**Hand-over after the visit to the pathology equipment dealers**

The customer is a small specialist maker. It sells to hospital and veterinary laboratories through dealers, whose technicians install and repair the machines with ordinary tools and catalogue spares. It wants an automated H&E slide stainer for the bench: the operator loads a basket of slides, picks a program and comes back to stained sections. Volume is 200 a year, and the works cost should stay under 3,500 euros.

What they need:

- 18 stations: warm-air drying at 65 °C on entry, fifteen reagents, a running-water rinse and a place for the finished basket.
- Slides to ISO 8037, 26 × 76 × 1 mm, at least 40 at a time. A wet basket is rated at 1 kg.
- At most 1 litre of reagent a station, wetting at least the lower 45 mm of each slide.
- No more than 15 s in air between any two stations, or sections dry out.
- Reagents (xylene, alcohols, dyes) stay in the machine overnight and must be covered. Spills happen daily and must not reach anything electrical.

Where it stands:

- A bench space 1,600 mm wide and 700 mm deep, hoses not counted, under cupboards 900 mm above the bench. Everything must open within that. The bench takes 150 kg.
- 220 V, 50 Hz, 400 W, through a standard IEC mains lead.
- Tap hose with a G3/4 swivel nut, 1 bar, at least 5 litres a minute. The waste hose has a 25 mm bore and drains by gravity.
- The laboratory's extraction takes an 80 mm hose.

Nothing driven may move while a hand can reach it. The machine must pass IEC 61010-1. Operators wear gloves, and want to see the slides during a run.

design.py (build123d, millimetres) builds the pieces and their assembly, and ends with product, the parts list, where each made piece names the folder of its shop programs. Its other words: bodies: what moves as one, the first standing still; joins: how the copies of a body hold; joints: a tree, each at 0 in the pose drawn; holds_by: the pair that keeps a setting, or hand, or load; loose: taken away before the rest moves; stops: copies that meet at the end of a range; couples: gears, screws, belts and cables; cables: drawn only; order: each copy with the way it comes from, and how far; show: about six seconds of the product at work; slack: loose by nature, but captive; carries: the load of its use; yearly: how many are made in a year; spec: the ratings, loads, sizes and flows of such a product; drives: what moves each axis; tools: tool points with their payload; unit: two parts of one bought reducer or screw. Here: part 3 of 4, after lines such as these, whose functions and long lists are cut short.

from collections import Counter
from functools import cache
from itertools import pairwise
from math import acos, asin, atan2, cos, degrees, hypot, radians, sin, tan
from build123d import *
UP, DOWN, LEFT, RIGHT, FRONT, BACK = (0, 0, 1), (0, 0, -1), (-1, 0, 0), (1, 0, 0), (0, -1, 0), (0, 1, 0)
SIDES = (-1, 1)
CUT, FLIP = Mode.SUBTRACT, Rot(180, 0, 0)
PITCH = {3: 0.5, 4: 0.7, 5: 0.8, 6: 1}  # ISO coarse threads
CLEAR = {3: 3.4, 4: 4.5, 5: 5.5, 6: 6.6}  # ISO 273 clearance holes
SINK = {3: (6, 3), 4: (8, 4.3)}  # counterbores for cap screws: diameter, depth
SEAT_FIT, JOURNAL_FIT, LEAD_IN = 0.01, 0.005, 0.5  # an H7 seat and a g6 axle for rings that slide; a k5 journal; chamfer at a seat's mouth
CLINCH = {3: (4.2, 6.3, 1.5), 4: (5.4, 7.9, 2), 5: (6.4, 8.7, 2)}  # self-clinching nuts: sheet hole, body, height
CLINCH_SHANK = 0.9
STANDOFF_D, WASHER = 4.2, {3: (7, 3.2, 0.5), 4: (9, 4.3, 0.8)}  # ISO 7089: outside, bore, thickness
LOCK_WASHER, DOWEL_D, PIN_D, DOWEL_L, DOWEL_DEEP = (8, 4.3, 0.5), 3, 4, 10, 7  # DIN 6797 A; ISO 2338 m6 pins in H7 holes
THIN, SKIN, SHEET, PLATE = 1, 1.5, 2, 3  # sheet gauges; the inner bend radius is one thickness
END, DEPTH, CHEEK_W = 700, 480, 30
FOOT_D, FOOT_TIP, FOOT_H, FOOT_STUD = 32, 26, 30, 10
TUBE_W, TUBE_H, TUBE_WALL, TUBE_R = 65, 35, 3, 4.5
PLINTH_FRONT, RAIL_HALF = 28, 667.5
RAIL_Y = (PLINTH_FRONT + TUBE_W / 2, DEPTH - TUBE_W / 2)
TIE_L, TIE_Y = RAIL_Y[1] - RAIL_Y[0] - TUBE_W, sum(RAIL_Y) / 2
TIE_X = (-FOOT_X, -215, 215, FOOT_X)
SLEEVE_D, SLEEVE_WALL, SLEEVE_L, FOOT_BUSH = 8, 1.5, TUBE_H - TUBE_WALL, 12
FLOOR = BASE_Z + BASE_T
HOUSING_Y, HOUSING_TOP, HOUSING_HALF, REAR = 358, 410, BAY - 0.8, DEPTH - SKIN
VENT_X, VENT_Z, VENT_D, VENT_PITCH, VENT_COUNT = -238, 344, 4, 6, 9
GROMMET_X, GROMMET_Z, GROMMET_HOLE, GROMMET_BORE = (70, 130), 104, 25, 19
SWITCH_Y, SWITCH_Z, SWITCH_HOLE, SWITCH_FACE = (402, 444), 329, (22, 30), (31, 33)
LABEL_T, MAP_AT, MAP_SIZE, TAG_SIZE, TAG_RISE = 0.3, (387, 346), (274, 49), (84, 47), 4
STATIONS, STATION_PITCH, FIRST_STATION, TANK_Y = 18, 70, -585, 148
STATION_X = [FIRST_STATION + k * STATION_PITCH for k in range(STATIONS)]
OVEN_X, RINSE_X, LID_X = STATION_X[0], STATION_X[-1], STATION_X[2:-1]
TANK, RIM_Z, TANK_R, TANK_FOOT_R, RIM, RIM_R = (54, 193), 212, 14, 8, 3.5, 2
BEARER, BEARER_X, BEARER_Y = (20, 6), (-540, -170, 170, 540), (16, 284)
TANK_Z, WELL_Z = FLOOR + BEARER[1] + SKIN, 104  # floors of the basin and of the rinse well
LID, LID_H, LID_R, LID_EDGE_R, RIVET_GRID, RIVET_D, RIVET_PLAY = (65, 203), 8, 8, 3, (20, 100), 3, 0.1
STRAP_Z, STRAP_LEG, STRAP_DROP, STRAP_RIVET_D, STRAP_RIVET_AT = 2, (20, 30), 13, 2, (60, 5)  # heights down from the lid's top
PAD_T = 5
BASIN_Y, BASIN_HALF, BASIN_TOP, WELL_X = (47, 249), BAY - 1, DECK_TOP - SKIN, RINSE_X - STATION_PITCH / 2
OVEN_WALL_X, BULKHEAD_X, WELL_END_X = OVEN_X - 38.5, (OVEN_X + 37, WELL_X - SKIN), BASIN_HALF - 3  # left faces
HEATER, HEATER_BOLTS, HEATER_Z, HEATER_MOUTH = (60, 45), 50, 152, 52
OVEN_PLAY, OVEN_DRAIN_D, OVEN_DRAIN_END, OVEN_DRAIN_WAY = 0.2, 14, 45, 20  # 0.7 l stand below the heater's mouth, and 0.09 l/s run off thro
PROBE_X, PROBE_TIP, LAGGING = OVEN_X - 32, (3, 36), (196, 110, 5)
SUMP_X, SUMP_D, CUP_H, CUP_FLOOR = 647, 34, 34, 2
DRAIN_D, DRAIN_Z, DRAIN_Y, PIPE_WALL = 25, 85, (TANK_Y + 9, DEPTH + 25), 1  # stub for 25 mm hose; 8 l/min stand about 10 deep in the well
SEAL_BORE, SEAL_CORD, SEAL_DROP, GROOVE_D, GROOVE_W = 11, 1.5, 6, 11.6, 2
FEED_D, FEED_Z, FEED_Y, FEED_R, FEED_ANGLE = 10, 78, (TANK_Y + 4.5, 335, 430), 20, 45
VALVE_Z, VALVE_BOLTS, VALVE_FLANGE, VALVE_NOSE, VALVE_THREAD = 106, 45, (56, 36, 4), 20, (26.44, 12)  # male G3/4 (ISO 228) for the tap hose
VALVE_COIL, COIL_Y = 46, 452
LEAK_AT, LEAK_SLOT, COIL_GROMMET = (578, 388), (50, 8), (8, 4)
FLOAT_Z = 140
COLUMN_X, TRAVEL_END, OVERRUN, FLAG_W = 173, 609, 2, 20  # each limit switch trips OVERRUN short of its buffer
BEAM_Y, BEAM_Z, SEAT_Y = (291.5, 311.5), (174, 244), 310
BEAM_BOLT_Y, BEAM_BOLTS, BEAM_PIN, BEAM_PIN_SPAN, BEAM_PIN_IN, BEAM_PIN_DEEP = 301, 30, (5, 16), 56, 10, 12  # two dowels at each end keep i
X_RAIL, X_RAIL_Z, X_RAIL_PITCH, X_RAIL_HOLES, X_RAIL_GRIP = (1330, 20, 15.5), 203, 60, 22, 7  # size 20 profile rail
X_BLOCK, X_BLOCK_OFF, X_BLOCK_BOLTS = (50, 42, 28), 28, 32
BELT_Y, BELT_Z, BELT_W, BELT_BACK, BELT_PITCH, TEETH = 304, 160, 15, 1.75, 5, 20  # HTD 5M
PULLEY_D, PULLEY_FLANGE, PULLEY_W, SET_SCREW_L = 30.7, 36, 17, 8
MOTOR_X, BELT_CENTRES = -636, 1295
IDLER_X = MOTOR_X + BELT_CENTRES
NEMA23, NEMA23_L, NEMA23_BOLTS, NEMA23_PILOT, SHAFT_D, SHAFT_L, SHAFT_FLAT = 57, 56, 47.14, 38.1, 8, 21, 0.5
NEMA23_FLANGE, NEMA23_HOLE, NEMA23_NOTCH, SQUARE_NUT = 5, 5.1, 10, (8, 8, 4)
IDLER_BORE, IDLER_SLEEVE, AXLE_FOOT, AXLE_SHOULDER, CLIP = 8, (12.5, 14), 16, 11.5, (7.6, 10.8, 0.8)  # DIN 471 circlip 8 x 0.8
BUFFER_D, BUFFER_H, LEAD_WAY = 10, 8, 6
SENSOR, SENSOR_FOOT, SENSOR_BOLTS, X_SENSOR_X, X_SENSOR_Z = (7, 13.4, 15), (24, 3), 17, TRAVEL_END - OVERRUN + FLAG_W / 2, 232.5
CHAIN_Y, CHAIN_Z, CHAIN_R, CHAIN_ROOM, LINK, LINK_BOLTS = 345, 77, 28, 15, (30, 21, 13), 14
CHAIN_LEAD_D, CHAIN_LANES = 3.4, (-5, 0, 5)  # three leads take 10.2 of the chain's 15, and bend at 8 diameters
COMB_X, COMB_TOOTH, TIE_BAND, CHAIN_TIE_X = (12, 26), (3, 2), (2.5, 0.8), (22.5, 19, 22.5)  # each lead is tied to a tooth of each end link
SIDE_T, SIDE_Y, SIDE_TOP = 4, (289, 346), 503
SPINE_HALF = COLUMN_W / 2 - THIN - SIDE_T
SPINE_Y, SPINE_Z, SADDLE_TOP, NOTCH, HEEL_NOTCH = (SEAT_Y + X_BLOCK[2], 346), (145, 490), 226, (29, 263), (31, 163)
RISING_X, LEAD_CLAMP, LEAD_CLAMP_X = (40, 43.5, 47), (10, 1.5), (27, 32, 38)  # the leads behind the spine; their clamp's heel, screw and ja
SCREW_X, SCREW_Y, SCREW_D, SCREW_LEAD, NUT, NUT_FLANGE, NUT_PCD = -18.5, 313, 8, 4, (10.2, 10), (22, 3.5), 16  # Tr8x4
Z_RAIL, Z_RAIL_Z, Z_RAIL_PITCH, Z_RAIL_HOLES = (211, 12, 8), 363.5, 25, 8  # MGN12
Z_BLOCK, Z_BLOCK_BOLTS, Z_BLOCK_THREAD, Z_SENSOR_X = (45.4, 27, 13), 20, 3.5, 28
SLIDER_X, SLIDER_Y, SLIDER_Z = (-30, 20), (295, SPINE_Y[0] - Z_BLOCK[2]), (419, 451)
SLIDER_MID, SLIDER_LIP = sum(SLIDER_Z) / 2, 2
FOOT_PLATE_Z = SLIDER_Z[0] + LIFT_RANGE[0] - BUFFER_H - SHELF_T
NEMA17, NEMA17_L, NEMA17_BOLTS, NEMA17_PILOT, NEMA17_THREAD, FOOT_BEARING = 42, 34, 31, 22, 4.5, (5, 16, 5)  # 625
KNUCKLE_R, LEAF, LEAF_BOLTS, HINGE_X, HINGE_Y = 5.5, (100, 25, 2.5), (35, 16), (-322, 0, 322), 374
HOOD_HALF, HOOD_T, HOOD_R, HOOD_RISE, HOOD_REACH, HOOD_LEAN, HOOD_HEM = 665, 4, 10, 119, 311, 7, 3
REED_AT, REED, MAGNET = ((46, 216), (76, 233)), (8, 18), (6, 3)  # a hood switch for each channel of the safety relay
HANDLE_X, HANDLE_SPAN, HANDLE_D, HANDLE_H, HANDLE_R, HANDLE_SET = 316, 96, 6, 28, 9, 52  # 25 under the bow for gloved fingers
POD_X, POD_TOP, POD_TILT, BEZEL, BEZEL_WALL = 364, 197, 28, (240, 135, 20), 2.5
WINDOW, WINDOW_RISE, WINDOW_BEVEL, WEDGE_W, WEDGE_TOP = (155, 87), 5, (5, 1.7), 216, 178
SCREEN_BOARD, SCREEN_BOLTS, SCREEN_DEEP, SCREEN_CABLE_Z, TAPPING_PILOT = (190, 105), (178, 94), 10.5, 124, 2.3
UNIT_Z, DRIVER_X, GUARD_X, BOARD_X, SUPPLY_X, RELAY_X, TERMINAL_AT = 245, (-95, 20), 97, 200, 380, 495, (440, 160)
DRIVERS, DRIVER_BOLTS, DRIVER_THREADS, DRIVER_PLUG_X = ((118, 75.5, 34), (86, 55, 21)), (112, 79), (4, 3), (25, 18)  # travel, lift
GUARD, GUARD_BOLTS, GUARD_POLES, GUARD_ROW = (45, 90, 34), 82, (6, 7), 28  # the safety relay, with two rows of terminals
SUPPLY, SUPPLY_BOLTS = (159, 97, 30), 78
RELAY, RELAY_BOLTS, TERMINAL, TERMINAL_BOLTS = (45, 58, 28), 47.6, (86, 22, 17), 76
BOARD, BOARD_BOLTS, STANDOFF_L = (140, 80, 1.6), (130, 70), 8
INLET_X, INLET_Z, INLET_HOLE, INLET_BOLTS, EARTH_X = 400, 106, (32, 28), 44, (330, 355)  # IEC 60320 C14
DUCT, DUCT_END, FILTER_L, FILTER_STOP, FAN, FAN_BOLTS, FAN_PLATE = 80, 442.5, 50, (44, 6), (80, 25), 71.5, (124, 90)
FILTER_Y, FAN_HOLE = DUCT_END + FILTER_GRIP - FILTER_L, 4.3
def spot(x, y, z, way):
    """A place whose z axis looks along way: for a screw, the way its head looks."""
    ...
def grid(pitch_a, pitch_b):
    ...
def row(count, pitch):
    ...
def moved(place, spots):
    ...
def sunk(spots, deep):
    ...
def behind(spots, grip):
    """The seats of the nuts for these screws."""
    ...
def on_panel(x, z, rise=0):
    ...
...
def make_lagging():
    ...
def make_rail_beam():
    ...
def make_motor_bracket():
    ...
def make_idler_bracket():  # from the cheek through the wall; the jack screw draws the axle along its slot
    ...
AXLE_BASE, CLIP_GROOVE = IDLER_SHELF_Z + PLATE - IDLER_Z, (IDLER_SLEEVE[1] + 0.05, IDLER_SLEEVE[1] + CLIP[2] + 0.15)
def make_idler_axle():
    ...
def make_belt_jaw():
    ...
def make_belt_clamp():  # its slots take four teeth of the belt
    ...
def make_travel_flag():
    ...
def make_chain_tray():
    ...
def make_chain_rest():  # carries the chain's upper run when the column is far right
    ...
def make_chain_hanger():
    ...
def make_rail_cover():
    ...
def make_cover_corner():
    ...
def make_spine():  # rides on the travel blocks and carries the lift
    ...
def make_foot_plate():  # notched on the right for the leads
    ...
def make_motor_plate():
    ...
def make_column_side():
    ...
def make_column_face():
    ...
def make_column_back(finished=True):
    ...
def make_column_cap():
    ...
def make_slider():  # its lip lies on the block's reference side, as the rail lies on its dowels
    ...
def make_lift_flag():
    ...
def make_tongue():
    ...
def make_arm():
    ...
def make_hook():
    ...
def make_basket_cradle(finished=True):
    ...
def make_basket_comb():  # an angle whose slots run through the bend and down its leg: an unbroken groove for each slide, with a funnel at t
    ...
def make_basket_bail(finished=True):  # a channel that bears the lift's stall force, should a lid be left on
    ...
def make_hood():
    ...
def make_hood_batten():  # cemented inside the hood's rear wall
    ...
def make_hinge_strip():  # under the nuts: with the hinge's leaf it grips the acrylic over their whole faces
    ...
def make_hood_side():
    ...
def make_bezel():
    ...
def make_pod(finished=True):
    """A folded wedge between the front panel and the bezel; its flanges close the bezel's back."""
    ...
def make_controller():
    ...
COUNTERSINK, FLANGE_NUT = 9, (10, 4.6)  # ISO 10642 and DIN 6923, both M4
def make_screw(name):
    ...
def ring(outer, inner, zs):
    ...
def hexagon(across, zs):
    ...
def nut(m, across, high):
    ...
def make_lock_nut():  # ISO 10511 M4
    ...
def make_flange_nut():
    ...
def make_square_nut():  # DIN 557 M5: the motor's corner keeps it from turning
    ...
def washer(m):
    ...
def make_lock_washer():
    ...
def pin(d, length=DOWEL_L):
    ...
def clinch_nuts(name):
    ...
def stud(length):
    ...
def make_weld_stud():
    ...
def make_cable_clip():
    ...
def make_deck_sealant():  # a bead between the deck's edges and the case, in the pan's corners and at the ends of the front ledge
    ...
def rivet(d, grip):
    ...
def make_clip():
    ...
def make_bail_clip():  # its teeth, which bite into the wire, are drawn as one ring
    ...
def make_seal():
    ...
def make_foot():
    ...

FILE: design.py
def make_buffer():
    with BuildPart() as part:
        turned([(0, -6), (2, -6), (2, 0), (BUFFER_D / 2, 0), (BUFFER_D / 2, BUFFER_H - 1), (BUFFER_D / 2 - 1, BUFFER_H), (0, BUFFER_H)])
    return part.part


def grommet(sheet, outside=GROMMET_HOLE, inside=GROMMET_BORE):
    hole, lip, r = outside / 2, outside / 2 + 2, inside / 2
    with BuildPart() as part:
        turned([(r, 2), (lip, 2), (lip, 0), (hole, 0), (hole, -sheet), (hole + 1.2, -sheet), (hole, -sheet - 2.5), (r, -sheet - 2.5)])
    return part.part


def rail_section(x, size, play=0):
    w, h, waist = size[1] / 2 + play, size[2] + play, size[1] / 10
    right = [(w, 0), (w, 0.45 * h), (w - waist, 0.55 * h), (w - waist, 0.7 * h), (w, 0.8 * h), (w, h)]
    return outline(Plane.YZ.offset(x), right + [(-y, z) for y, z in right[::-1]])


def guide_rail(size, count, pitch, hole, head, grip):
    with BuildPart() as part:
        extrude(rail_section(-size[0] / 2, size), size[0], RIGHT)
        spots = [Pos(x, 0, size[2]) for x in row(count, pitch)]
        bore(spots, hole, size[2])
        bore(spots, head, size[2] - grip)
    return part.part


def guide_block(size, rail, under, holes, m, deep):
    with BuildPart() as part:
        block(about(size[0] * 0.66), about(size[1]), (under, size[2]))
        block(about(size[0]), about(size[1] - 1), (under, size[2] - 0.6))  # ball returns and wipers
        extrude(rail_section(-size[0] / 2, rail, 0.05), size[0], RIGHT, mode=CUT)
        bore([Pos(a, b, size[2]) for a, b in holes], m, deep)
    return part.part


X_BLOCK_HOLES, Z_BLOCK_HOLES = [(0, s * X_BLOCK_BOLTS / 2) for s in SIDES], grid(Z_BLOCK_BOLTS, Z_BLOCK_BOLTS)


def stepper(size, length, pilot, shaft):
    """The case, behind its mounting face at z = 0."""
    with BuildPart() as part:
        for zs, corner in (((-8, 0), 2), ((8 - length, -8), size / 7), ((-length, 8 - length), 2)):
            with BuildSketch(Plane.XY.offset(zs[0])) as sketch:
                Rectangle(size, size)
                chamfer(sketch.vertices(), corner)
            extrude(amount=zs[1] - zs[0])
        bore([Pos(0, 0, 1.6)], pilot, 1.6, Mode.ADD)
        bore([Pos(0, 0, 1.6)], shaft + 0.1, length - 4)
    return part.part


def make_travel_motor():  # NEMA 23: a flange with four plain holes
    with BuildPart() as part:
        add(stepper(NEMA23, NEMA23_L, NEMA23_PILOT, SHAFT_D))
        for a, b in grid(NEMA23, NEMA23):
            window(Pos(a, b, -NEMA23_FLANGE), 2 * NEMA23_NOTCH, 2 * NEMA23_NOTCH, 3, NEMA23_L)
        bore([Pos(a, b, 0) for a, b in grid(NEMA23_BOLTS, NEMA23_BOLTS)], NEMA23_HOLE, NEMA23_FLANGE)
    return part.part


def make_lift_motor():  # NEMA 17: four M3 threads
    with BuildPart() as part:
        add(stepper(NEMA17, NEMA17_L, NEMA17_PILOT, SCREW_D))
        bore([Pos(a, b, 0) for a, b in grid(NEMA17_BOLTS, NEMA17_BOLTS)], 3, NEMA17_THREAD)
    return part.part


def make_travel_shaft():
    with BuildPart() as part:
        bore([Pos(0, 0, SHAFT_L)], SHAFT_D, SHAFT_L + NEMA23_L - 5.7, Mode.ADD)
        block(about(SHAFT_D), (-SHAFT_D, SHAFT_FLAT - SHAFT_D / 2), (6, SHAFT_L), CUT)
    return part.part


def make_lift_screw():  # the motor's shaft, with its thread left plain
    tip, r = Z_MOTOR.position.Z - FOOT_PLATE_Z - 2, (FOOT_BEARING[0] + JOURNAL_FIT) / 2
    with BuildPart() as part:
        turned([(0, 5.7 - NEMA17_L), (SCREW_D / 2, 5.7 - NEMA17_L), (SCREW_D / 2, tip - 6), (r, tip - 6), (r, tip - 0.5), (r - 0.5, tip), (0, tip)])
    return part.part


def make_lift_nut():
    r = SCREW_D / 2 + 0.05
    with BuildPart() as part:
        turned([(r, -NUT[1]), (NUT[0] / 2, -NUT[1]), (NUT[0] / 2, 0), (NUT_FLANGE[0] / 2, 0), (NUT_FLANGE[0] / 2, NUT_FLANGE[1]), (r, NUT_FLANGE[1])])
        bore([Pos(a, b, NUT_FLANGE[1]) for a, b in NUT_HOLES], 3, NUT_FLANGE[1])
    return part.part


def toothed_wheel():
    w = PULLEY_W / 2
    with BuildSketch() as teeth:
        Circle(PULLEY_D / 2)
        with PolarLocations(PULLEY_D / 2 - 0.55, TEETH):
            Circle(1.6, mode=CUT)
    extrude(teeth.sketch, w, both=True)
    bore([Pos(0, 0, w + 1), Pos(0, 0, -w)], PULLEY_FLANGE, 1, Mode.ADD)


def make_pulley():  # without a hub, so that it sits close to the motor with shaft under all its teeth
    with BuildPart() as part:
        toothed_wheel()
        Hole(SHAFT_D / 2 + 0.01, PULLEY_FLANGE)
        bore(sunk(PULLEY_LOCKS, -4), 4, SET_SCREW_L + 5)
    return part.part


def make_idler():
    with BuildPart() as part:
        toothed_wheel()
        Hole(IDLER_SLEEVE[0] / 2 + 0.05, PULLEY_FLANGE)
        bore([spot(0, 0, s * PULLEY_W, (0, 0, s)) for s in SIDES], 20, PULLEY_W - IDLER_SLEEVE[1] / 2)
    return part.part


def make_belt():  # teeth left off
    with BuildPart() as part:
        with BuildSketch():
            SlotCenterToCenter(BELT_CENTRES, PULLEY_D + 2 * BELT_BACK)
            SlotCenterToCenter(BELT_CENTRES, PULLEY_D, mode=CUT)
        extrude(amount=BELT_W / 2, both=True)
    return part.part


def make_sensor():
    with BuildPart() as part:
        block(about(SENSOR_FOOT[0]), about(SENSOR[1]), (0, SENSOR_FOOT[1]))
        block(about(SENSOR[0]), about(SENSOR[1]), (0, SENSOR[2]))
        block(about(SENSOR[0]), about(5), (6, SENSOR[2]), CUT)
        bore(SENSOR_HOLES, 3.2, SENSOR_FOOT[1])
    return part.part


COMB_TOP = (LINK[2] - CHAIN_LEAD_D) / 2


def make_end_link():
    with BuildPart() as part:
        block(about(LINK[0]), about(LINK[1]), (0, LINK[2]))
        block(about(LINK[0]), about(CHAIN_ROOM), (SKIN, LINK[2]), CUT)
        block((COMB_X[0], LINK[0] / 2), about(CHAIN_ROOM), (0, COMB_TOP))
        for y in CHAIN_LANES:
            block(COMB_X, about(COMB_TOOTH[0], y), (COMB_TOP - COMB_TOOTH[1], COMB_TOP))
        bore(LINK_HOLES, 3.2, SKIN)
    return part.part


def make_chain_tie():  # round a tooth and its lead; its head is left off
    (wide, t), low, high = TIE_BAND, COMB_TOP - COMB_TOOTH[1], COMB_TOP + CHAIN_LEAD_D
    with BuildPart() as part:
        box_tube(spot(-wide / 2, 0, (low + high) / 2, RIGHT), CHAIN_LEAD_D + 2 * t, high - low + 2 * t, t, t + 0.2, wide)
    return part.part


def make_lead_clamp():  # it presses the three leads against the spine's back
    (heel, _, jaw), (wide, t), y, tip = LEAD_CLAMP_X, LEAD_CLAMP, SPINE_Y[1], RISING_X[-1] + 2
    with BuildPart() as part:
        block((heel, jaw), (y, y + t), about(wide, X_RAIL_Z))
        block((jaw - t, tip + t), (y, y + CHAIN_LEAD_D + t), about(wide, X_RAIL_Z))
        block((jaw, tip), (y, y + CHAIN_LEAD_D - 0.2), about(wide, X_RAIL_Z), CUT)
        bore([LEAD_CLAMP_SCREW], 3.2, t)
    return part.part


def hinge_leaf(fixed):
    """The fixed leaf lies along +y and has the pin; the other stands up along +z."""
    length, wide, t = LEAF
    knuckles = row(5, length / 5)
    with BuildPart() as part:
        if fixed:
            block(about(length), (0, wide), (-KNUCKLE_R, t - KNUCKLE_R))
        else:
            block(about(length), (-KNUCKLE_R, t - KNUCKLE_R), (0, wide))
        bore([spot(length / 2, 0, 0, RIGHT)], 2 * KNUCKLE_R + 0.6, length)
        for x in knuckles[not fixed::2]:
            xs = about(length / 5 - 0.2, x)
            bore([spot(xs[1], 0, 0, RIGHT)], 2 * KNUCKLE_R, xs[1] - xs[0], Mode.ADD)
            block(xs, *((0, 2 * KNUCKLE_R), (-KNUCKLE_R, t - KNUCKLE_R))[::1 if fixed else -1])
        bore([spot(length / 2, 0, 0, RIGHT)], 6 if fixed else 6.1, length, Mode.ADD if fixed else CUT)
        bore([spot(a, b, -KNUCKLE_R, DOWN) if fixed else spot(a, -KNUCKLE_R, b, FRONT) for a, b in LEAF_HOLES], CLEAR[4], t)
        if fixed:
            with Locations(*[(a, b, t - KNUCKLE_R) for a, b in LEAF_HOLES]):
                CounterSinkHole(CLEAR[4] / 2, COUNTERSINK / 2, t, 90)
    return part.part


HANDLE_ENDS = [spot(s * HANDLE_SPAN / 2, 0, 0, DOWN) for s in SIDES]


def make_handle():
    with BuildPart() as part:
        bent_rod([(s * HANDLE_SPAN / 2, 0, z) for s, z in ((-1, 0), (-1, HANDLE_H), (1, HANDLE_H), (1, 0))], HANDLE_D, HANDLE_R)
        bore(HANDLE_ENDS, 3, 7)
    return part.part


def make_screen():
    with BuildPart() as part:
        block(about(WINDOW[0] + 10), about(WINDOW[1] + 13), (-SCREEN_DEEP, -BEZEL_WALL))
        block(about(SCREEN_BOARD[0]), about(SCREEN_BOARD[1]), (-SCREEN_DEEP - BOARD[2], -SCREEN_DEEP))
        block(about(24), (-16, -8), (-SCREEN_DEEP - 7, -SCREEN_DEEP))  # keyed socket
        bore(moved(Pos(0, -WINDOW_RISE, 0), SCREEN_SCREWS), 3.2, BOARD[2])
    return part.part


def make_rocker():
    w, h = grown(SWITCH_HOLE, -0.1)
    behind = LABEL_T + SKIN + 0.05
    with BuildPart() as part:
        block(about(w - 1), about(h), (-17, 0))
        block(about(w), about(h - 1), (-17, 0))
        extrude(rounded(Pos(), *SWITCH_FACE, 1), 2)
        for s in SIDES:
            extrude(outline(Plane.YZ.offset(-4), [(s * h / 2, -behind), (s * (h / 2 + 0.6), -behind), (s * h / 2, -8)]), 8, RIGHT)
            block(about(w - 4), (s * (h / 2 - 2), s * (h / 2 - 1)), (-14, 0), CUT)
        with Locations(*[(a, b, -21) for a, b in grid(11, 12)]):
            Box(6.3, 0.8, 8)
    return part.part


def make_rocker_key():
    with BuildPart() as part:
        extrude(outline(Plane.YZ.offset(-9), [(-12, 2), (12, 2), (12, 3), (0, 4), (-10, 8)]), 18, RIGHT)
    return part.part


def driver(k):
    w, h, d = DRIVERS[k]
    with BuildPart() as part:
        block(about(w), about(h), (0, 3))
        block(about(w - 16), about(h), (0, d))
        for s in SIDES:
            block(about(32, s * DRIVER_PLUG_X[k]), (-h / 2 - 10, -h / 2), about(14, d / 2))  # plug-in terminals
        for x in row((w - 28) // 10, 10):
            block(about(5, x), (8, h), (d - 6, d), CUT)
        with BuildSketch(), Locations(*[(s * w / 2, 0) for s in SIDES]):
            SlotCenterToCenter(w - DRIVER_BOLTS[k], CLEAR[DRIVER_THREADS[k]])
        extrude(amount=3, mode=CUT)
    return part.part


def make_safety_relay():
    w, h, d = GUARD
    with BuildPart() as part:
        block(about(w), about(h), (0, 3))
        block(about(w), about(h - 20), (0, d))
        bore([Pos(x, s * GUARD_ROW, d + 2) for x in row(*GUARD_POLES) for s in SIDES], 5, 2, Mode.ADD)
        bore([Pos(0, s * GUARD_BOLTS / 2, 3) for s in SIDES], CLEAR[4], 3)
    return part.part


def make_supply():
    w, h, d = SUPPLY
    with BuildPart() as part:
        block(about(w), about(h), (0, d))
        block((-w / 2, 14 - w / 2), about(h - 22), (14, d), CUT)
        bore([Pos(7 - w / 2, y, 16) for y in row(7, 9.5)], 6, 2, Mode.ADD)
        bore([spot(s * SUPPLY_BOLTS / 2, 0, 0, DOWN) for s in SIDES], 3, 5)
    return part.part


def make_relay():
    w, h, d = RELAY
    with BuildPart() as part:
        block(about(w), about(h), (0, d))
        for s in SIDES:
            block(about(12), (s * (h / 2 - 12), s * h), (3, d), CUT)
        bore([Pos(a, b, d + 2) for a, b in grid(27, 44)], 8, 2, Mode.ADD)
        bore([Pos(0, s * RELAY_BOLTS / 2, 3) for s in SIDES], CLEAR[4], 3)
    return part.part


def make_terminal():
    w, h, d = TERMINAL
    with BuildPart() as part:
        block(about(w), about(h), (0, 7))
        for x in row(7, 10.5):
            block(about(1.5, x), about(h), (7, d))
        bore([Pos(x, y, 10) for x in row(6, 10.5) for y in (-5, 5)], 7, 3, Mode.ADD)
        bore([Pos(s * TERMINAL_BOLTS / 2, 0, 7) for s in SIDES], CLEAR[4], 7)
    return part.part


def make_mains_inlet():
    with BuildPart() as part:
        extrude(rounded(Pos(), INLET_BOLTS + 10, INLET_HOLE[1] + 6, 4), 3)
        extrude(rounded(Pos(), *grown(INLET_HOLE, -0.3), 1), -40)
        window(Pos(0, -3.5, 3), 24.5, 16.5, 2, 17)
        for x, y in ((-7, -2), (0, -6), (7, -2)):
            block(about(2, x), about(4, y), (-14, -2))
        window(Pos(0, 10, 3), 24, 6, 1, 1)  # fuse drawer
        bore([Pos(s * INLET_BOLTS / 2, 0, 3) for s in SIDES], CLEAR[3], 3)
    return part.part


VALVE_MOUTH = FEED_Y[2] - 15 - (REAR - SHEET)


def make_valve():  # drawn with its passage open
    r = VALVE_THREAD[0] / 2
    with BuildPart() as part:
        turned([(0, VALVE_MOUTH), (9, VALVE_MOUTH), (9, -40), (14, -40), (14, 0), (r, 0), (r, VALVE_NOSE), (0, VALVE_NOSE)])
        block(about(VALVE_FLANGE[0]), about(VALVE_FLANGE[1]), (-VALVE_FLANGE[2], 0))
        block((-VALVE_COIL, -12), about(28), about(28, COIL_Y - REAR + SHEET))
        bore([Pos(0, 0, VALVE_NOSE)], FEED_D - 2 * PIPE_WALL, VALVE_NOSE - VALVE_MOUTH)
        bore([spot(0, 0, VALVE_MOUTH, DOWN)], FEED_D, 15)
        bore([Pos(s * VALVE_BOLTS / 2, 0, 0) for s in SIDES], 4, 4)
    return part.part


def make_float_switch():
    with BuildPart() as part:
        turned([(0, 14), (5, 14), (5, 0), (10, 0), (10, -4), (4, -4), (4, -14), (8, -14), (8, -48), (0, -48)])
    return part.part


def make_heater():  # fan, finned element and cut-outs as one piece
    side, long = HEATER
    with BuildPart() as part:
        extrude(rounded(Pos(), side, side, 4), long)
        bore([Pos(0, 0, long)], side - 6, 15)
        bore([Pos(0, 0, long - 1)], 26, 14, Mode.ADD)
        with BuildSketch():
            with GridLocations(4, 0, 10, 1):
                Rectangle(3, 36)
        extrude(amount=long - 15, mode=CUT)
        bore(HEATER_HOLES, CLEAR[4], long)
    return part.part


def stud_sensor(across, high, m, length):
    with BuildPart() as part:
        hexagon(across, (0, high))
        bore([Pos()], m, length, Mode.ADD)
    return part.part


def make_thermistor():
    with BuildPart() as part:
        add(stud_sensor(7, 8, 4, 6))
        bore([Pos()], *PROBE_TIP, Mode.ADD)
    return part.part


def make_fan():
    with BuildPart() as part:
        extrude(rounded(Pos(), FAN[0], FAN[0], 4), -FAN[1])
        bore([Pos()], FAN[0] - 4, FAN[1])
        bore([Pos()], 32, FAN[1] - 2, Mode.ADD)
        with Locations((0, 0, -1)), PolarLocations(0, 2, 0, 180):
            Box(FAN[0] - 2, 3, 2)
        with Locations((0, 0, -13)), PolarLocations(25, 7), Locations(Rot(40, 0, 0)):
            Box(22, 19, 1.2)
        bore([Pos(a, b, 0) for a, b in grid(FAN_BOLTS, FAN_BOLTS)], FAN_HOLE, FAN[1])
    return part.part


def make_filter():
    side = DUCT - 2 * SHEET - 0.6
    with BuildPart() as part:
        extrude(rounded(Pos(), side, side, 2), FILTER_L)
        with BuildSketch():
            with GridLocations(9, 9, 8, 8):
                Rectangle(6, 6)
        extrude(amount=FILTER_L, mode=CUT)
    return part.part


# name: (standard part, where its copies sit). Screws of the drives and the column are set with medium threadlocker.
SCREWS = {
    "Plinth screw": ("ISO7045 M4x40", PLINTH_SCREWS),
    "Wall screw": ("ISO4762 M4x8", sunk(WALL_SCREWS, -WASHER[4][2])),
    "Cheek screw": ("ISO7380 M4x6", CHEEK_SCREWS),
    "Cheek back screw": ("ISO7045 M4x8", CHEEK_BACK_SCREWS),
    "Front screw": ("ISO7380 M4x6", FRONT_SCREWS),
    "Front end screw": ("ISO7045 M4x8", FRONT_END_SCREWS),
    "Housing end screw": ("ISO7045 M4x8", HOUSING_END_SCREWS),
    "Sill screw": ("ISO7045 M4x6", SILL_SCREWS),
    "Cover screw": ("ISO7045 M4x6", COVER_SCREWS),
    "Shield screw": ("ISO7045 M4x6", SHIELD_SCREWS),
    "Bearer screw": ("ISO4762 M4x10", BEARER_SCREWS),
    "Ledge screw": ("ISO7380 M3x10", LEDGE_SCREWS),
    "Ledge back screw": ("ISO7045 M3x8", LEDGE_BACK_SCREWS),
    "Heater screw": ("ISO4762 M4x50", HEATER_SCREWS),
    "Beam screw": ("ISO4762 M6x16", BEAM_SCREWS),
    "Travel rail screw": ("ISO4762 M5x16", X_RAIL_SCREWS),
    "Bracket screw": ("ISO4762 M5x10", BRACKET_SCREWS),
    "Idler bracket screw": ("ISO4762 M5x10", IDLER_BRACKET_SCREWS),
    "Travel motor screw": ("ISO7380 M5x12", X_MOTOR_SCREWS),
    "Pulley screw": ("ISO4026 M4x8", moved(X_PULLEY, PULLEY_LOCKS)),
    "Axle screw": ("ISO4762 M5x10", [AXLE_SCREW]),
    "Jack screw": ("ISO4762 M4x20", [JACK_SCREW]),
    "Travel sensor screw": ("ISO7045 M3x8", X_SENSOR_SCREWS),
    "Corner screw": ("ISO7045 M4x8", CORNER_SCREWS),
    "Rail cover screw": ("ISO7380 M4x6", RAIL_COVER_SCREWS),
    "Tray screw": ("ISO7380 M3x5", TRAY_SCREWS + REST_SCREWS),
    "Fixed link screw": ("ISO7380 M3x6", FIXED_LINK_SCREWS),
    "Moving link screw": ("ISO7380 M3x5", moved(COLUMN, MOVING_LINK_SCREWS)),
    "Saddle screw": ("ISO4762 M5x14", moved(COLUMN, X_BLOCK_SCREWS)),
    "Clamp screw": ("ISO4762 M3x20", moved(COLUMN, sunk(CLAMP_SCREWS, SINK[3][1]))),
    "Jaw screw": ("ISO4762 M4x16", moved(COLUMN, JAW_SCREWS)),
    "Hanger screw": ("ISO7380 M3x8", moved(COLUMN, HANGER_SCREWS)),
    "Lead clamp screw": ("ISO7380 M3x8", [COLUMN * LEAD_CLAMP_SCREW]),
    "Travel flag screw": ("ISO7380 M3x6", moved(COLUMN, X_FLAG_SCREWS)),
    "Lift rail screw": ("ISO4762 M3x10", moved(COLUMN, Z_RAIL_SCREWS)),
    "Lift sensor screw": ("ISO7045 M3x8", moved(COLUMN, Z_SENSOR_SCREWS)),

    "Shelf screw": ("ISO4762 M4x12", moved(COLUMN, sunk(FOOT_PLATE_SCREWS + MOTOR_PLATE_SCREWS, SINK[4][1]))),
    "Lift motor screw": ("ISO4762 M3x8", moved(COLUMN, sunk(Z_MOTOR_SCREWS, SINK[3][1]))),
    "Side screw": ("ISO7045 M3x10", moved(COLUMN, SIDE_SCREWS)),
    "Column screw": ("ISO7045 M3x5", moved(COLUMN, FACE_SCREWS + BACK_SCREWS)),
    "Cap screw": ("ISO7380 M3x6", moved(COLUMN, CAP_SCREWS)),
    "Nut screw": ("ISO4762 M3x35", moved(COLUMN, NUT_SCREWS)),
    "Slider screw": ("ISO4762 M3x30", moved(COLUMN, sunk(Z_BLOCK_SCREWS, SINK[3][1]))),
    "Tongue screw": ("ISO4762 M4x16", moved(COLUMN, sunk(TONGUE_SCREWS, SINK[4][1]))),
    "Lift flag screw": ("ISO7380 M3x6", moved(COLUMN, Z_FLAG_SCREWS)),
    "Arm screw": ("ISO4762 M3x12", moved(COLUMN, sunk(ARM_SCREWS, SINK[3][1]))),
    "Hook screw": ("ISO4762 M4x10", moved(COLUMN, HOOK_SCREWS)),
    "Hinge screw": ("ISO10642 M4x8", HINGE_SCREWS),
    "Hood screw": ("ISO7380 M4x20", moved(HOOD, HOOD_SCREWS)),
    "Handle screw": ("ISO7045 M3x10", moved(HOOD, sunk(HANDLE_SCREWS, -WASHER[3][2]))),
    "Screen screw": ("TAPPING 2.9x9.5", moved(POD, SCREEN_SCREWS)),
    "Bezel screw": ("TAPPING 2.9x9.5", moved(POD, BEZEL_BACK_SCREWS)),
    "Chin screw": ("ISO7045 M3x6", moved(POD, BEZEL_CHIN_SCREWS)),
    "Pod screw": ("ISO7045 M4x6", POD_SCREWS),
    "Panel screw": ("ISO7045 M4x6", PANEL_SCREWS),
    "Unit screw": ("ISO7045 M4x8", X_DRIVER_SCREWS + GUARD_SCREWS + RELAY_SCREWS),
    "Driver screw": ("ISO7045 M3x8", Z_DRIVER_SCREWS),
    "Supply screw": ("ISO7045 M3x5", SUPPLY_SCREWS),
    "Terminal screw": ("ISO7045 M4x12", TERMINAL_SCREWS),
    "Board screw": ("ISO7045 M3x6", sunk(STANDOFFS, -STANDOFF_L - BOARD[2])),
    "Inlet screw": ("ISO7045 M3x8", INLET_SCREWS),
    "Valve screw": ("ISO7045 M4x6", VALVE_SCREWS),
    "Fan screw": ("TAPPING 4.8x9.5", FAN_SCREWS),
    "Fan plate screw": ("ISO7045 M4x6", FAN_PLATE_SCREWS),
}


def screws(name):
    kind, spots = SCREWS[name]
    return copies(make_screw(kind), spots)


def copies(piece, places):
    return [place * piece for place in places]


LIDS = [spot(x, TANK_Y, RIM_Z + PAD_T + THIN, DOWN) for x in LID_X]

if __name__ == "__main__":
    assembly = Compound(children=[
        Pos(0, RAIL_Y[0], FOOT_H) * make_front_rail(),  # Front rail-1
        Pos(0, RAIL_Y[1], FOOT_H) * make_rear_rail(),  # Rear rail-1
        *copies(make_plinth_tie(), [Pos(x, TIE_Y, FOOT_H) for x in TIE_X]),  # Plinth tie
        *copies(make_plinth_cap(), [spot(s * RAIL_HALF, y, FOOT_H + TUBE_H / 2, (s, 0, 0)) for y in RAIL_Y for s in SIDES]),  # Plinth cap
        *copies(make_sleeve(), behind(PLINTH_SCREWS, TUBE_WALL)),  # Sleeve
        *copies(ring(FOOT_BUSH, 6, (0, FOOT_BUSH)), FEET),  # Foot bush
        *copies(make_foot(), FEET),  # Foot
        Pos() * make_base_plate(),  # Base plate-1
        *copies(pin(PIN_D), sunk(HOUSING_PINS, DOWEL_L)),  # Housing pin
        Pos() * make_left_wall(),  # Left wall-1
        Pos() * make_right_wall(),  # Right wall-1
        *copies(washer(4), WALL_SCREWS),  # Wall washer
        Pos() * make_left_cheek(),  # Left cheek-1
        Pos() * make_right_cheek(),  # Right cheek-1
        Pos() * make_front_panel(),  # Front panel-1
        Pos() * make_rear_housing(),  # Rear housing-1
        Pos() * make_slot_ledge(),  # Slot ledge-1
        Pos() * make_rear_sill(),  # Rear sill-1
        Pos() * make_rear_cover(),  # Rear cover-1
        *copies(make_hatch(), HATCHES),  # Hatch
        *copies(stud(8), sunk(HATCH_NUTS, SKIN + SHEET)),  # Hatch stud
        *copies(nut(4, 7, 3.2), HATCH_NUTS),  # Hatch nut
        *copies(make_cable_clip(), sum(CABLE_CLIPS.values(), [])),  # Cable clip
        *copies(grommet(SHEET), GROMMETS),  # Grommet
        SCREEN_GROMMET * grommet(SKIN),  # Screen grommet-1
        *copies(grommet(PLATE), WALL_GROMMETS),  # Wall grommet
        *copies(stud_sensor(11, 2, *REED), HOOD_SWITCHES),  # Hood switch
        *copies(nut(REED[0], 13, 4), behind(HOOD_SWITCHES, PLATE)),  # Hood switch nut
        spot(MAP_AT[0], HOUSING_Y, MAP_AT[1], FRONT) * make_station_label(),  # Station label-1
        spot(END, sum(SWITCH_Y) / 2, SWITCH_Z, RIGHT) * make_switch_label(),  # Switch label-1
        SWITCHES[0] * make_rocker(),  # Mains switch-1
        SWITCHES[0] * Rot(0, 0, 180) * make_rocker_key(),  # Mains rocker-1
        SWITCHES[1] * make_rocker(),  # Heater switch-1
        SWITCHES[1] * make_rocker_key(),  # Heater rocker-1
        Pos() * make_basin(),  # Basin-1
        *copies(make_bulkhead(), [Pos(x, 0, 0) for x in BULKHEAD_X]),  # Bulkhead
        Pos() * make_oven_wall(),  # Oven wall-1
        Pos(OVEN_X, TANK_Y, OVEN_DRAIN_END) * make_oven_drain(),  # Oven drain-1
        Pos() * make_rinse_well(),  # Rinse well-1
        Pos() * make_well_end(),  # Well end-1
        *copies(make_bearer(), [Pos(x, 0, FLOOR) for x in BEARER_X]),  # Bearer
        SUMP * make_sump(),  # Sump-1
        spot(SUMP_X, DRAIN_Y[0], DRAIN_Z, BACK) * make_drain_pipe(),  # Drain pipe-1
        RINSE * make_inlet_socket(),  # Inlet socket-1
        Pos() * make_feed_pipe(),  # Feed pipe-1
        spot(RINSE_X, REAR - SHEET, VALVE_Z, BACK) * make_valve(),  # Water valve-1
        Pos() * make_splash_shield(),  # Splash shield-1
        VALVE_GROMMET * grommet(SKIN, *COIL_GROMMET),  # Valve grommet-1
        spot(SUMP_X, BASIN_Y[1], FLOAT_Z, BACK) * make_float_switch(),  # Float switch-1
        spot(SUMP_X, BASIN_Y[1] + SKIN, FLOAT_Z, BACK) * nut(10, 16, 5),  # Float nut-1
        Pos() * make_tank_deck(),  # Tank deck-1
        *copies(make_weld_stud(), DECK_STUDS),  # Deck stud
        *copies(make_flange_nut(), sunk(DECK_STUDS, -SKIN)),  # Deck nut
        Pos() * make_deck_sealant(),  # Deck sealant-1
        OVEN * make_oven_tank(),  # Oven tank-1
        *copies(make_tank(), [Pos(x, TANK_Y, TANK_Z) for x in STATION_X[1:-1]]),  # Tank
        *copies(make_tank_bail(), TANK_BAILS),  # Tank bail
        *copies(make_bail_clip(), BAIL_CLIPS),  # Bail clip
        RINSE * make_rinse_tank(),  # Rinse tank-1
        RINSE * make_spigot(),  # Spigot-1
        RINSE * Pos(0, 0, -SEAL_DROP) * make_seal(),  # Spigot seal-1
        *copies(make_lid(), LIDS),  # Lid
        *copies(make_lid_pad(), sunk(LIDS, -THIN)),  # Lid pad
        *copies(rivet(RIVET_D, THIN + PAD_T), [p * Pos(a, b, 0) * FLIP for p in LIDS for a, b in grid(*RIVET_GRID)]),  # Lid rivet
        *copies(make_lid_strap(), LIDS),  # Lid strap
        *copies(rivet(STRAP_RIVET_D, 2 * THIN), [s for p in LIDS for s in moved(p, STRAP_RIVETS)]),  # Strap rivet
        Pos() * make_heater_duct(),  # Heater duct-1
        HEATER_SEAT * make_heater(),  # Heater-1
        PROBE * make_thermistor(),  # Thermistor-1
        spot(BULKHEAD_X[0], TANK_Y, (TANK_Z + BASIN_TOP) / 2, LEFT) * make_lagging(),  # Lagging-1
        IN_RINSE * make_basket_cradle(),  # Basket cradle-1
        *copies(make_basket_comb(), [IN_RINSE * Pos(0, 0, THIN) * Rot(0, 0, a) for a in (0, 180)]),  # Basket comb
        IN_RINSE * make_basket_bail(),  # Basket bail-1
        Pos() * make_rail_beam(),  # Rail beam-1
        *copies(pin(*BEAM_PIN), sunk(BEAM_PINS, BEAM_PIN[1])),  # Beam dowel
        spot(0, SEAT_Y, X_RAIL_Z, BACK) * guide_rail(X_RAIL, X_RAIL_HOLES, X_RAIL_PITCH, 6, 9.5, X_RAIL_GRIP),  # Travel rail-1
        *copies(guide_block(X_BLOCK, X_RAIL, 6, X_BLOCK_HOLES, 5, 7), [spot(COLUMN_X + s * X_BLOCK_OFF, SEAT_Y, X_RAIL_Z, BACK) for s in SIDES]),  # Travel block
        Pos() * make_motor_bracket(),  # Motor bracket-1
        X_MOTOR * make_travel_motor(),  # Travel motor-1
        *copies(make_square_nut(), behind(X_MOTOR_SCREWS, PLATE + NEMA23_FLANGE)),  # Travel motor nut
        X_MOTOR * make_travel_shaft(),  # Travel motor shaft-1
        X_PULLEY * make_pulley(),  # Pulley-1
        X_PULLEY * Pos(BELT_CENTRES / 2, 0, 0) * make_belt(),  # Belt-1
        Pos() * make_idler_bracket(),  # Idler bracket-1
        IDLER * make_idler_axle(),  # Idler axle-1
        Pos(IDLER_X, BELT_Y, BELT_Z) * make_idler(),  # Idler-1
        IDLER * ring(IDLER_SLEEVE[0], IDLER_BORE, (0, IDLER_SLEEVE[1])),  # Idler bearing inner-1
        IDLER * Pos(0, 0, CLIP_GROOVE[0]) * make_clip(),  # Idler clip-1
        *copies(make_buffer(), X_BUFFERS),  # Travel buffer
        *copies(make_sensor(), X_SENSORS),  # Travel sensor
        Pos() * make_chain_tray(),  # Chain tray-1
        Pos() * make_chain_rest(),  # Chain rest-1
        LINKS[0] * make_end_link(),  # Fixed chain link-1
        *copies(make_chain_tie(), moved(LINKS[0], CHAIN_TIES) + moved(COLUMN * LINKS[1], CHAIN_TIES)),  # Chain tie
        Pos() * make_rail_cover(),  # Rail cover-1
        *copies(make_cover_corner(), CORNERS),  # Cover corner
        COLUMN * make_spine(),  # Spine-1
        *copies(pin(DOWEL_D), moved(COLUMN, sunk(DOWELS, DOWEL_L))),  # Dowel
        COLUMN * make_belt_jaw(),  # Belt jaw-1
        COLUMN * make_belt_clamp(),  # Belt clamp-1
        COLUMN * make_travel_flag(),  # Travel flag-1
        COLUMN * make_chain_hanger(),  # Chain hanger-1
        COLUMN * LINKS[1] * make_end_link(),  # Moving chain link-1
        COLUMN * make_lead_clamp(),  # Lead clamp-1
        COLUMN * make_foot_plate(),  # Foot plate-1
        COLUMN * make_motor_plate(),  # Motor plate-1
        *copies(make_column_side(), [COLUMN * Pos(-2 * SPINE_HALF - SIDE_T, 0, 0), COLUMN]),  # Column side
        COLUMN * make_column_face(),  # Column face-1
        COLUMN * make_column_back(),  # Column back-1
        COLUMN * make_column_cap(),  # Column cap-1
        COLUMN * upright(0, SPINE_Y[0], Z_RAIL_Z) * guide_rail(Z_RAIL, Z_RAIL_HOLES, Z_RAIL_PITCH, 3.5, 6, 3.5),  # Lift rail-1
        COLUMN * upright(0, SPINE_Y[0], SLIDER_MID) * guide_block(Z_BLOCK, Z_RAIL, 3, Z_BLOCK_HOLES, 3, Z_BLOCK_THREAD),  # Lift block-1
        COLUMN * Z_MOTOR * FLIP * make_lift_motor(),  # Lift motor-1
        COLUMN * Z_MOTOR * FLIP * make_lift_screw(),  # Lead screw-1
        COLUMN * Pos(SCREW_X, SCREW_Y, SLIDER_Z[1]) * make_lift_nut(),  # Lead nut-1
        COLUMN * FOOT_SEAT * ring(8.5, FOOT_BEARING[0], (0, FOOT_BEARING[2])),  # Foot bearing inner-1
        COLUMN * FOOT_SEAT * ring(FOOT_BEARING[1], 8.6, (0, FOOT_BEARING[2])),  # Foot bearing outer-1
        *copies(make_buffer(), moved(COLUMN, Z_BUFFERS)),  # Lift buffer
        *copies(make_sensor(), moved(COLUMN, Z_SENSORS)),  # Lift sensor
        COLUMN * make_slider(),  # Slider-1
        COLUMN * make_lift_flag(),  # Lift flag-1
        COLUMN * make_tongue(),  # Tongue-1
        COLUMN * make_arm(),  # Arm-1
        COLUMN * make_hook(),  # Hook-1
        HOOD * make_hood(),  # Hood-1
        *copies(make_hood_side(), [HOOD * Pos(x, 0, 0) for x in (-HOOD_HALF, HOOD_HALF - HOOD_T)]),  # Hood side
        HOOD * make_hood_batten(),  # Hood batten-1
        *copies(make_hinge_strip(), moved(HOOD, HINGE_STRIPS)),  # Hinge strip
        *copies(pin(*MAGNET), [HOOD * spot(HOOD_HALF, y, z, LEFT) for y, z in MAGNETS_AT]),  # Hood magnet
        *copies(make_handle(), moved(HOOD, HANDLES)),  # Handle
        *copies(hinge_leaf(True), [HINGE_LINE * Pos(x, 0, 0) for x in HINGE_X]),  # Fixed leaf
        *copies(hinge_leaf(False), [HOOD * Pos(x, 0, 0) for x in HINGE_X]),  # Hood leaf
        *copies(washer(3), moved(HOOD, HANDLE_SCREWS)),  # Handle washer
        *copies(make_lock_nut(), moved(HOOD, HOOD_NUTS)),  # Hood nut
        Pos() * make_pod(),  # Pod-1
        POD * make_bezel(),  # Bezel-1
        POD * Pos(0, WINDOW_RISE, 0) * make_screen(),  # Touch screen-1
        Pos() * make_mounting_plate(),  # Mounting plate-1
        on_panel(DRIVER_X[0], UNIT_Z) * driver(0),  # Stepper driver-1
        on_panel(DRIVER_X[1], UNIT_Z) * driver(1),  # Lift driver-1
        on_panel(GUARD_X, UNIT_Z) * make_safety_relay(),  # Safety relay-1
        on_panel(SUPPLY_X, UNIT_Z) * make_supply(),  # Power supply-1
        on_panel(RELAY_X, UNIT_Z) * make_relay(),  # Heater relay-1
        on_panel(*TERMINAL_AT) * make_terminal(),  # Terminal strip-1
        *copies(ring(STANDOFF_D, 3, (0, STANDOFF_L)), STANDOFFS),  # Standoff
        on_panel(BOARD_X, UNIT_Z, STANDOFF_L - SHEET) * make_controller(),  # Controller-1
        spot(INLET_X, REAR, INLET_Z, BACK) * make_mains_inlet(),  # Mains inlet-1
        *copies(stud(STUD_L), [EARTH_POINTS[host] * Pos(0, 0, -t) for host, t in CLINCHED_STUDS.items()]),  # Earth stud
        *copies(make_weld_stud(), [EARTH_POINTS[host] for host in WELDED_STUDS]),  # Welded earth stud
        *copies(make_lock_washer(), EARTH_SEATS),  # Earth washer
        *copies(make_lock_nut(), sunk(EARTH_SEATS, -LOCK_WASHER[2])),  # Earth nut
        Pos() * make_fume_duct(),  # Fume duct-1
        Pos() * make_filter_stop(),  # Filter stop-1
        spot(VENT_X, FILTER_Y, VENT_Z, BACK) * make_filter(),  # Carbon filter-1
        FUME * make_fan(),  # Fan-1
        Pos() * make_fan_plate(),  # Fan plate-1
        FUME * Pos(0, 0, SKIN) * make_exhaust_spigot(),  # Exhaust spigot-1
        *clinch_nuts("Wall nut"),  # Wall nut
        *clinch_nuts("Front nut"),  # Front nut
        *clinch_nuts("Housing nut"),  # Housing nut
        *clinch_nuts("Sill nut"),  # Sill nut
        *clinch_nuts("Inlet nut"),  # Inlet nut
        *clinch_nuts("Cover nut"),  # Cover nut
        *clinch_nuts("Ledge nut"),  # Ledge nut
        *clinch_nuts("Probe nut"),  # Probe nut
        *clinch_nuts("Heater nut"),  # Heater nut
        *clinch_nuts("Hinge nut"),  # Hinge nut
        *clinch_nuts("Bracket nut"),  # Bracket nut
        *clinch_nuts("Corner nut"),  # Corner nut
        *clinch_nuts("Hanger nut"),  # Hanger nut
        *clinch_nuts("Unit nut"),  # Unit nut
        *clinch_nuts("Driver nut"),  # Driver nut
        *clinch_nuts("Pod nut"),  # Pod nut
        *clinch_nuts("Chin nut"),  # Chin nut
        *screws("Plinth screw"),  # Plinth screw
        *screws("Wall screw"),  # Wall screw
        *screws("Cheek screw"),  # Cheek screw
        *screws("Cheek back screw"),  # Cheek back screw
        *screws("Front screw"),  # Front screw
        *screws("Front end screw"),  # Front end screw
        *screws("Housing end screw"),  # Housing end screw
        *screws("Sill screw"),  # Sill screw
        *screws("Cover screw"),  # Cover screw
        *screws("Shield screw"),  # Shield screw
        *screws("Bearer screw"),  # Bearer screw
        *screws("Ledge screw"),  # Ledge screw
        *screws("Ledge back screw"),  # Ledge back screw
        *screws("Heater screw"),  # Heater screw
        *screws("Beam screw"),  # Beam screw
        *screws("Travel rail screw"),  # Travel rail screw
        *screws("Bracket screw"),  # Bracket screw
        *screws("Idler bracket screw"),  # Idler bracket screw
        *screws("Travel motor screw"),  # Travel motor screw
        *screws("Pulley screw"),  # Pulley screw
        *screws("Axle screw"),  # Axle screw
        *screws("Jack screw"),  # Jack screw
        *screws("Travel sensor screw"),  # Travel sensor screw
        *screws("Corner screw"),  # Corner screw
        *screws("Rail cover screw"),  # Rail cover screw
        *screws("Tray screw"),  # Tray screw
        *screws("Fixed link screw"),  # Fixed link screw
        *screws("Moving link screw"),  # Moving link screw
        *screws("Saddle screw"),  # Saddle screw
        *screws("Clamp screw"),  # Clamp screw
        *screws("Jaw screw"),  # Jaw screw
        *screws("Hanger screw"),  # Hanger screw
        *screws("Lead clamp screw"),  # Lead clamp screw
        *screws("Travel flag screw"),  # Travel flag screw
        *screws("Lift rail screw"),  # Lift rail screw
        *screws("Lift sensor screw"),  # Lift sensor screw

        *screws("Shelf screw"),  # Shelf screw
        *screws("Lift motor screw"),  # Lift motor screw
        *screws("Side screw"),  # Side screw
        *screws("Column screw"),  # Column screw
        *screws("Cap screw"),  # Cap screw
        *screws("Nut screw"),  # Nut screw
        *screws("Slider screw"),  # Slider screw
        *screws("Tongue screw"),  # Tongue screw
        *screws("Lift flag screw"),  # Lift flag screw
        *screws("Arm screw"),  # Arm screw
        *screws("Hook screw"),  # Hook screw
        *screws("Hinge screw"),  # Hinge screw
        *screws("Hood screw"),  # Hood screw
        *screws("Handle screw"),  # Handle screw
        *screws("Screen screw"),  # Screen screw
        *screws("Bezel screw"),  # Bezel screw
        *screws("Chin screw"),  # Chin screw
        *screws("Pod screw"),  # Pod screw
        *screws("Panel screw"),  # Panel screw
        *screws("Unit screw"),  # Unit screw
        *screws("Driver screw"),  # Driver screw
        *screws("Supply screw"),  # Supply screw
        *screws("Terminal screw"),  # Terminal screw
        *screws("Board screw"),  # Board screw
        *screws("Inlet screw"),  # Inlet screw
        *screws("Valve screw"),  # Valve screw
        *screws("Fan screw"),  # Fan screw
        *screws("Fan plate screw"),  # Fan plate screw
    ])


# ---- The product
def names(piece, *numbers):
    return [f"{piece}-{n}" for n in numbers or (1,)]


def each(piece, count):
    return names(piece, *range(1, count + 1))


def ones(*pieces):
    return [f"{piece}-1" for piece in pieces]


def all_screws(*kinds):
    return [copy for kind in kinds for copy in each(kind, len(SCREWS[kind][1]))]


def made(material, finish, *pieces):
    return {p: {"folder": p.lower().replace(" ", "_"), "material": material, "finish": finish} for p in pieces}


def unit(name, finish, grams, material=None, threads=()):
    return {"bought": name, "finish": finish, "grams": grams} | ({"material": material} if material else {}) | ({"threads": list(threads)} if threads else {})


def thread(d, start, length, male=False):
    return {"male": male, "d": d, "pitch": PITCH.get(d, 1.5), "from": list(start.position), "to": list((start * Pos(0, 0, -length)).position)}


def way_of(place):
    return [round(v, 4) for v in Plane(place).z_dir]


def put(pieces, way=None, travel=30, **more):
    return {"put": pieces} | ({"from": list(way), "travel": travel} if way else {}) | more


def drive(*kinds):
    """Steps that drive these screws, one step for each direction."""
    steps = {}
    for kind in kinds:
        part, spots = SCREWS[kind]
        for n, place in enumerate(spots, 1):
            way, length = way_of(place), float(part.split("x")[1]) + 2
            steps.setdefault((kind, *way), put([], way, length))["put"].append(f"{kind}-{n}")
    return list(steps.values())


def host_of(name, seat):
    return CLINCH_NUTS[name][2][-1 if seat.position.X > 0 else 0]


def clinched(sheet):
    """Steps that start with a sheet piece and press its nuts in, one step for each direction."""
    steps = {}
    for name, (_, seats, _) in CLINCH_NUTS.items():
        for n, seat in enumerate(seats, 1):
            if host_of(name, seat) == sheet:
                steps.setdefault((name, *way_of(seat)), put([], way_of(seat), 3))["put"].append(f"{name}-{n}")
    return [put([sheet]), *steps.values()]


def earth_point(host):
    n, place = list(EARTH_POINTS).index(host) + 1, EARTH_POINTS[host]
    first = put(names("Earth stud", n), way_of(place * FLIP), 18) if host in CLINCHED_STUDS else put(names("Welded earth stud", n - len(CLINCHED_STUDS)), way_of(place), 18)
    return [first, *(put(names(piece, n), way_of(place), 18) for piece in ("Earth washer", "Earth nut"))]


def clips_on(host):
    return put([f"Cable clip-{n}" for n, other in enumerate(CLIP_HOSTS, 1) if other == host], way_of(CABLE_CLIPS[host][0]), 10)


def group(name, steps, way=None, travel=None, **more):
    return [{"group": name, "steps": steps}, put(["@" + name], way, travel, **more)]


def cable(d, finish, *route):
    """A lead along straight runs with round corners; a corner is (x, y, z) on the frame or (body, x, y, z)."""
    bodies = [p[0] if len(p) == 4 else "frame" for p in route]
    at = [Vector(p[-3:]) for p in route]
    bends = [0, *(CHAIN_R if p.X == CHAIN_LOOP else 3.5 * d for p in at[1:-1]), 0]
    through = []
    for k, (a, b) in enumerate(pairwise(at)):
        way, (start, end) = (b - a).normalized(), (min(r, (b - a).length / 2 - 0.2) for r in bends[k:k + 2])
        through += [[bodies[k], list(a + way * start), list(way)], [bodies[k + 1], list(b - way * end), list(way)]]
    return {"d": d, "finish": finish, "through": through}


WHITE, BLACK, STEEL, ANODISED = "#e9e7e0 paint", "black paint", "stainless steel", "aluminium"
X_GUIDE, Z_GUIDE = "stainless linear ball guide size 20, rail 1330 with two short blocks", "stainless linear ball guide MGN12H, rail 211 with one block"
X_STEPPER = "stepper motor NEMA 23, 57 x 56, 2.8 A, 1.26 Nm"
Z_STEPPER = "stepper motor NEMA 17, 42 x 34, 1.3 A, 0.28 Nm, with Tr8x4 lead screw and nut"
HINGE, PHOTO_SWITCH = "stainless one-way torque hinge 100 x 50 x 2.5, 7 Nm closing, free opening", "slotted photo switch 24 V NPN, 5 mm slot"
TOOTHED_IDLER = "toothed idler pulley HTD 5M, 20 teeth, on two sealed ball bearings, bore 8"
RED_SWITCH, GREEN_SWITCH = "rocker switch 250 V 16 A, two poles, red", "rocker switch 250 V 16 A, two poles, green"
BUFFER = unit("rubber buffer 10 x 8 with M4 stud", "black rubber", 2, threads=[thread(4, Pos(), 6, True)])
END_LINK = unit("end link with strain-relief comb of energy chain 10 x 15 R28", "black plastic", 5, "PA6-GF30")
WELD_STUD = unit("weld stud M4 x 16", STEEL, 1.7, "stainless steel 304", [thread(4, Pos(0, 0, STUD_L), STUD_L - STUD_COLLAR[1], True)])
# The oven's nuts sit in 304 sheet, and a clinch nut must be harder than its sheet
HARD_NUT = unit("hardened stainless self-clinching nut M4, for stainless sheet to 90 HRB", STEEL, 0.6, threads=[thread(4, Pos(0, 0, CLINCH[4][2]), CLINCH[4][2] + CLINCH_SHANK)])

PIECES = {
    **made("mild steel S235", BLACK, "Front rail", "Rear rail", "Plinth tie", "Plinth cap", "Base plate"),
    **made("mild steel S235", WHITE, "Left wall", "Right wall", "Fume duct", "Filter stop", "Exhaust spigot"),
    **made("mild steel S235", "zinc steel", "Motor bracket", "Idler bracket", "Sleeve"),
    **made("steel DC01", WHITE, "Left cheek", "Right cheek", "Front panel", "Rear housing", "Rear sill", "Rear cover", "Fan plate", "Column back", "Pod"),
    **made("galvanised steel DX51D", "zinc steel", "Mounting plate", "Splash shield", "Hatch", "Chain tray", "Chain rest", "Chain hanger", "Cover corner", "Travel flag", "Lift flag"),
    **made("stainless steel 304", STEEL, "Basin", "Bulkhead", "Bearer", "Sump", "Drain pipe", "Inlet socket", "Feed pipe", "Spigot", "Hook",
           "Rinse well", "Well end", "Oven wall", "Oven drain", "Heater duct", "Lid strap", "Hinge strip", "Basket cradle", "Basket comb", "Basket bail"),
    **made("stainless steel 304", "#5a5650 stainless steel", "Tank deck", "Tank", "Oven tank", "Rinse tank", "Lid", "Rail cover"),
    **made("stainless steel 304", "#1c1b1a stainless steel", "Column face"),
    **made("stainless steel 303", STEEL, "Idler axle"),
    "Tank bail": {"folder": "tank_bail", "material": "stainless spring steel 301", "finish": STEEL, "flexible": True},
    **made("aluminium 6061-T6", ANODISED, "Rail beam", "Belt jaw", "Belt clamp", "Foot plate", "Motor plate", "Column side"),
    **made("aluminium 6061-T6", "#18181a aluminium", "Spine", "Slider", "Tongue"),
    **made("aluminium 6061-T6", WHITE, "Arm", "Slot ledge"),
    **made("acrylic", "clear", "Hood", "Hood side", "Hood batten"),
    **made("PA12", WHITE, "Column cap"),
    **made("PA12", "white paint", "Bezel"),
    **made("PET", "dark grey plastic", "Lid pad"),
    **made("silicone", "#b5533c rubber", "Lagging"),
    **made("PET", "light grey plastic", "Station label", "Switch label"),
    **made("FR4", "green plastic", "Controller"),
    **{name: {"bought": kind, "finish": "blackened steel" if name == "Tongue screw" else STEEL} for name, (kind, _) in SCREWS.items()},
    **{name: HARD_NUT if name in ("Probe nut", "Heater nut") else {"bought": f"CLINCH M{m}"} for name, (m, _, _) in CLINCH_NUTS.items()},
    "Standoff": {"bought": "STANDOFF M3x8"}, "Hatch stud": {"bought": "STUD M4x8"}, "Hatch nut": {"bought": "ISO4032 M4"},
    "Wall washer": {"bought": "ISO7089 M4"}, "Earth stud": {"bought": "STUD M4x16"}, "Earth nut": {"bought": "ISO10511 M4"},
    "Earth washer": unit("toothed lock washer DIN 6797 A 4.3", STEEL, 0.1, "stainless steel 304"),
    "Hood nut": {"bought": "ISO10511 M4", "finish": STEEL}, "Handle washer": {"bought": "ISO7089 M3", "finish": STEEL}, "Hood magnet": {"bought": "MAGNET 6x3"},
    "Float nut": {"bought": "ISO4035 M10", "finish": STEEL}, "Hood switch nut": {"bought": "ISO4035 M8", "finish": STEEL},
    "Lid rivet": {"bought": "RIVET 3x6", "finish": STEEL}, "Strap rivet": {"bought": "RIVET 2x2", "finish": STEEL},
    "Dowel": {"bought": "ISO2338 3x10"}, "Housing pin": {"bought": "ISO2338 4x10"}, "Beam dowel": {"bought": "ISO2338 5x16"},
    "Spigot seal": {"bought": "ORING 11x1.5", "material": "rubber FKM"},
    "Idler": unit(TOOTHED_IDLER, ANODISED, 38), "Idler bearing inner": unit(TOOTHED_IDLER, "steel", 8),
    "Foot bearing inner": {"bought": "BEARING 625"}, "Foot bearing outer": {"bought": "BEARING 625"},
    "Foot": unit("rubber foot 32 x 30 with M6 stud", "black rubber", 35, threads=[thread(6, Pos(0, 0, FOOT_STUD), FOOT_STUD, True)]),
    "Foot bush": unit("round weld nut M6, 12 x 12", BLACK, 8, "mild steel S235", [thread(6, Pos(0, 0, FOOT_BUSH), FOOT_BUSH)]),
    "Welded earth stud": WELD_STUD, "Deck stud": WELD_STUD,
    "Deck nut": unit("serrated flange nut DIN 6923 M4", STEEL, 1.3, "stainless steel 304", [thread(4, Pos(0, 0, FLANGE_NUT[1]), FLANGE_NUT[1])]),
    "Deck sealant": unit("solvent-resistant fluorosilicone sealant", "dark grey rubber", 28, "silicone"),
    "Bail clip": unit("stainless push-on retaining washer for a 3 mm shaft", STEEL, 0.1, "stainless spring steel 301"),
    "Chain tie": unit("cable tie 2.5 x 100", "black plastic", 0.1, "PA6") | {"flexible": True},
    "Lead clamp": unit("flat cable clamp for three leads of 3.4, M3", "black plastic", 0.6, "PA6"),
    "Cable clip": unit("self-adhesive cable clamp 42 x 18", "white plastic", 3, "PA6"),
    "Grommet": unit("grommet 19 x 25 x 2", "black rubber", 3, "rubber"),
    "Screen grommet": unit("grommet 19 x 25 x 1.5", "black rubber", 3, "rubber"),
    "Wall grommet": unit("grommet 19 x 25 x 3", "black rubber", 3, "rubber"),
    "Valve grommet": unit("grommet 4 x 8 x 1.5", "black rubber", 0.4, "rubber"),
    "Travel buffer": BUFFER, "Lift buffer": BUFFER, "Fixed chain link": END_LINK, "Moving chain link": END_LINK,
    "Travel rail": unit(X_GUIDE, STEEL, 2770),
    "Travel block": unit(X_GUIDE, STEEL, 150, threads=[thread(5, Pos(a, b, X_BLOCK[2]), 7) for a, b in X_BLOCK_HOLES]),
    "Lift rail": unit(Z_GUIDE, STEEL, 137),
    "Lift block": unit(Z_GUIDE, STEEL, 54, threads=[thread(3, Pos(a, b, Z_BLOCK[2]), Z_BLOCK_THREAD) for a, b in Z_BLOCK_HOLES]),
    "Travel motor": unit(X_STEPPER, "blackened steel", 670),
    "Travel motor nut": unit("square nut M5, 8 x 8 x 4", "zinc steel", 1.4, "mild steel S235", [thread(5, Pos(0, 0, SQUARE_NUT[2]), SQUARE_NUT[2])]),
    "Travel motor shaft": unit(X_STEPPER, "steel", 35),
    "Lift motor": unit(Z_STEPPER, "blackened steel", 190, threads=[thread(3, Pos(a, b, 0), NEMA17_THREAD) for a, b in grid(NEMA17_BOLTS, NEMA17_BOLTS)]),
    "Lead screw": unit(Z_STEPPER, STEEL, 130),
    "Lead nut": unit(Z_STEPPER, "brass", 12, threads=[thread(3, Pos(a, b, NUT_FLANGE[1]), NUT_FLANGE[1]) for a, b in NUT_HOLES]),
    "Idler clip": unit("circlip DIN 471 8 x 0.8", "blackened steel", 0.2, "spring steel") | {"flexible": True},
    "Pulley": unit("timing pulley HTD 5M, 20 teeth, hubless, bore 8", ANODISED, 33, threads=[thread(4, lock * Pos(0, 0, 1), 8.5) for lock in PULLEY_LOCKS]),
    "Belt": unit("timing belt HTD 2690-5M-15, steel cord", "black rubber", 150, "TPU"),
    "Travel sensor": unit(PHOTO_SWITCH, "black plastic", 5), "Lift sensor": unit(PHOTO_SWITCH, "black plastic", 5),
    "Fixed leaf": unit(HINGE, STEEL, 90), "Hood leaf": unit(HINGE, STEEL, 60),
    "Handle": unit("bow handle 6 x 96, 31 high, M3", "white paint", 31, threads=[thread(3, end, 7) for end in HANDLE_ENDS]),
    "Mains switch": unit(RED_SWITCH, "black plastic", 14, "PA6"), "Mains rocker": unit(RED_SWITCH, "#c0202a plastic", 2),
    "Heater switch": unit(GREEN_SWITCH, "black plastic", 14, "PA6"), "Heater rocker": unit(GREEN_SWITCH, "#128a4a plastic", 2),
    "Touch screen": unit("7 inch serial colour touch screen 24 V 3 W", "#202226 plastic", 260),
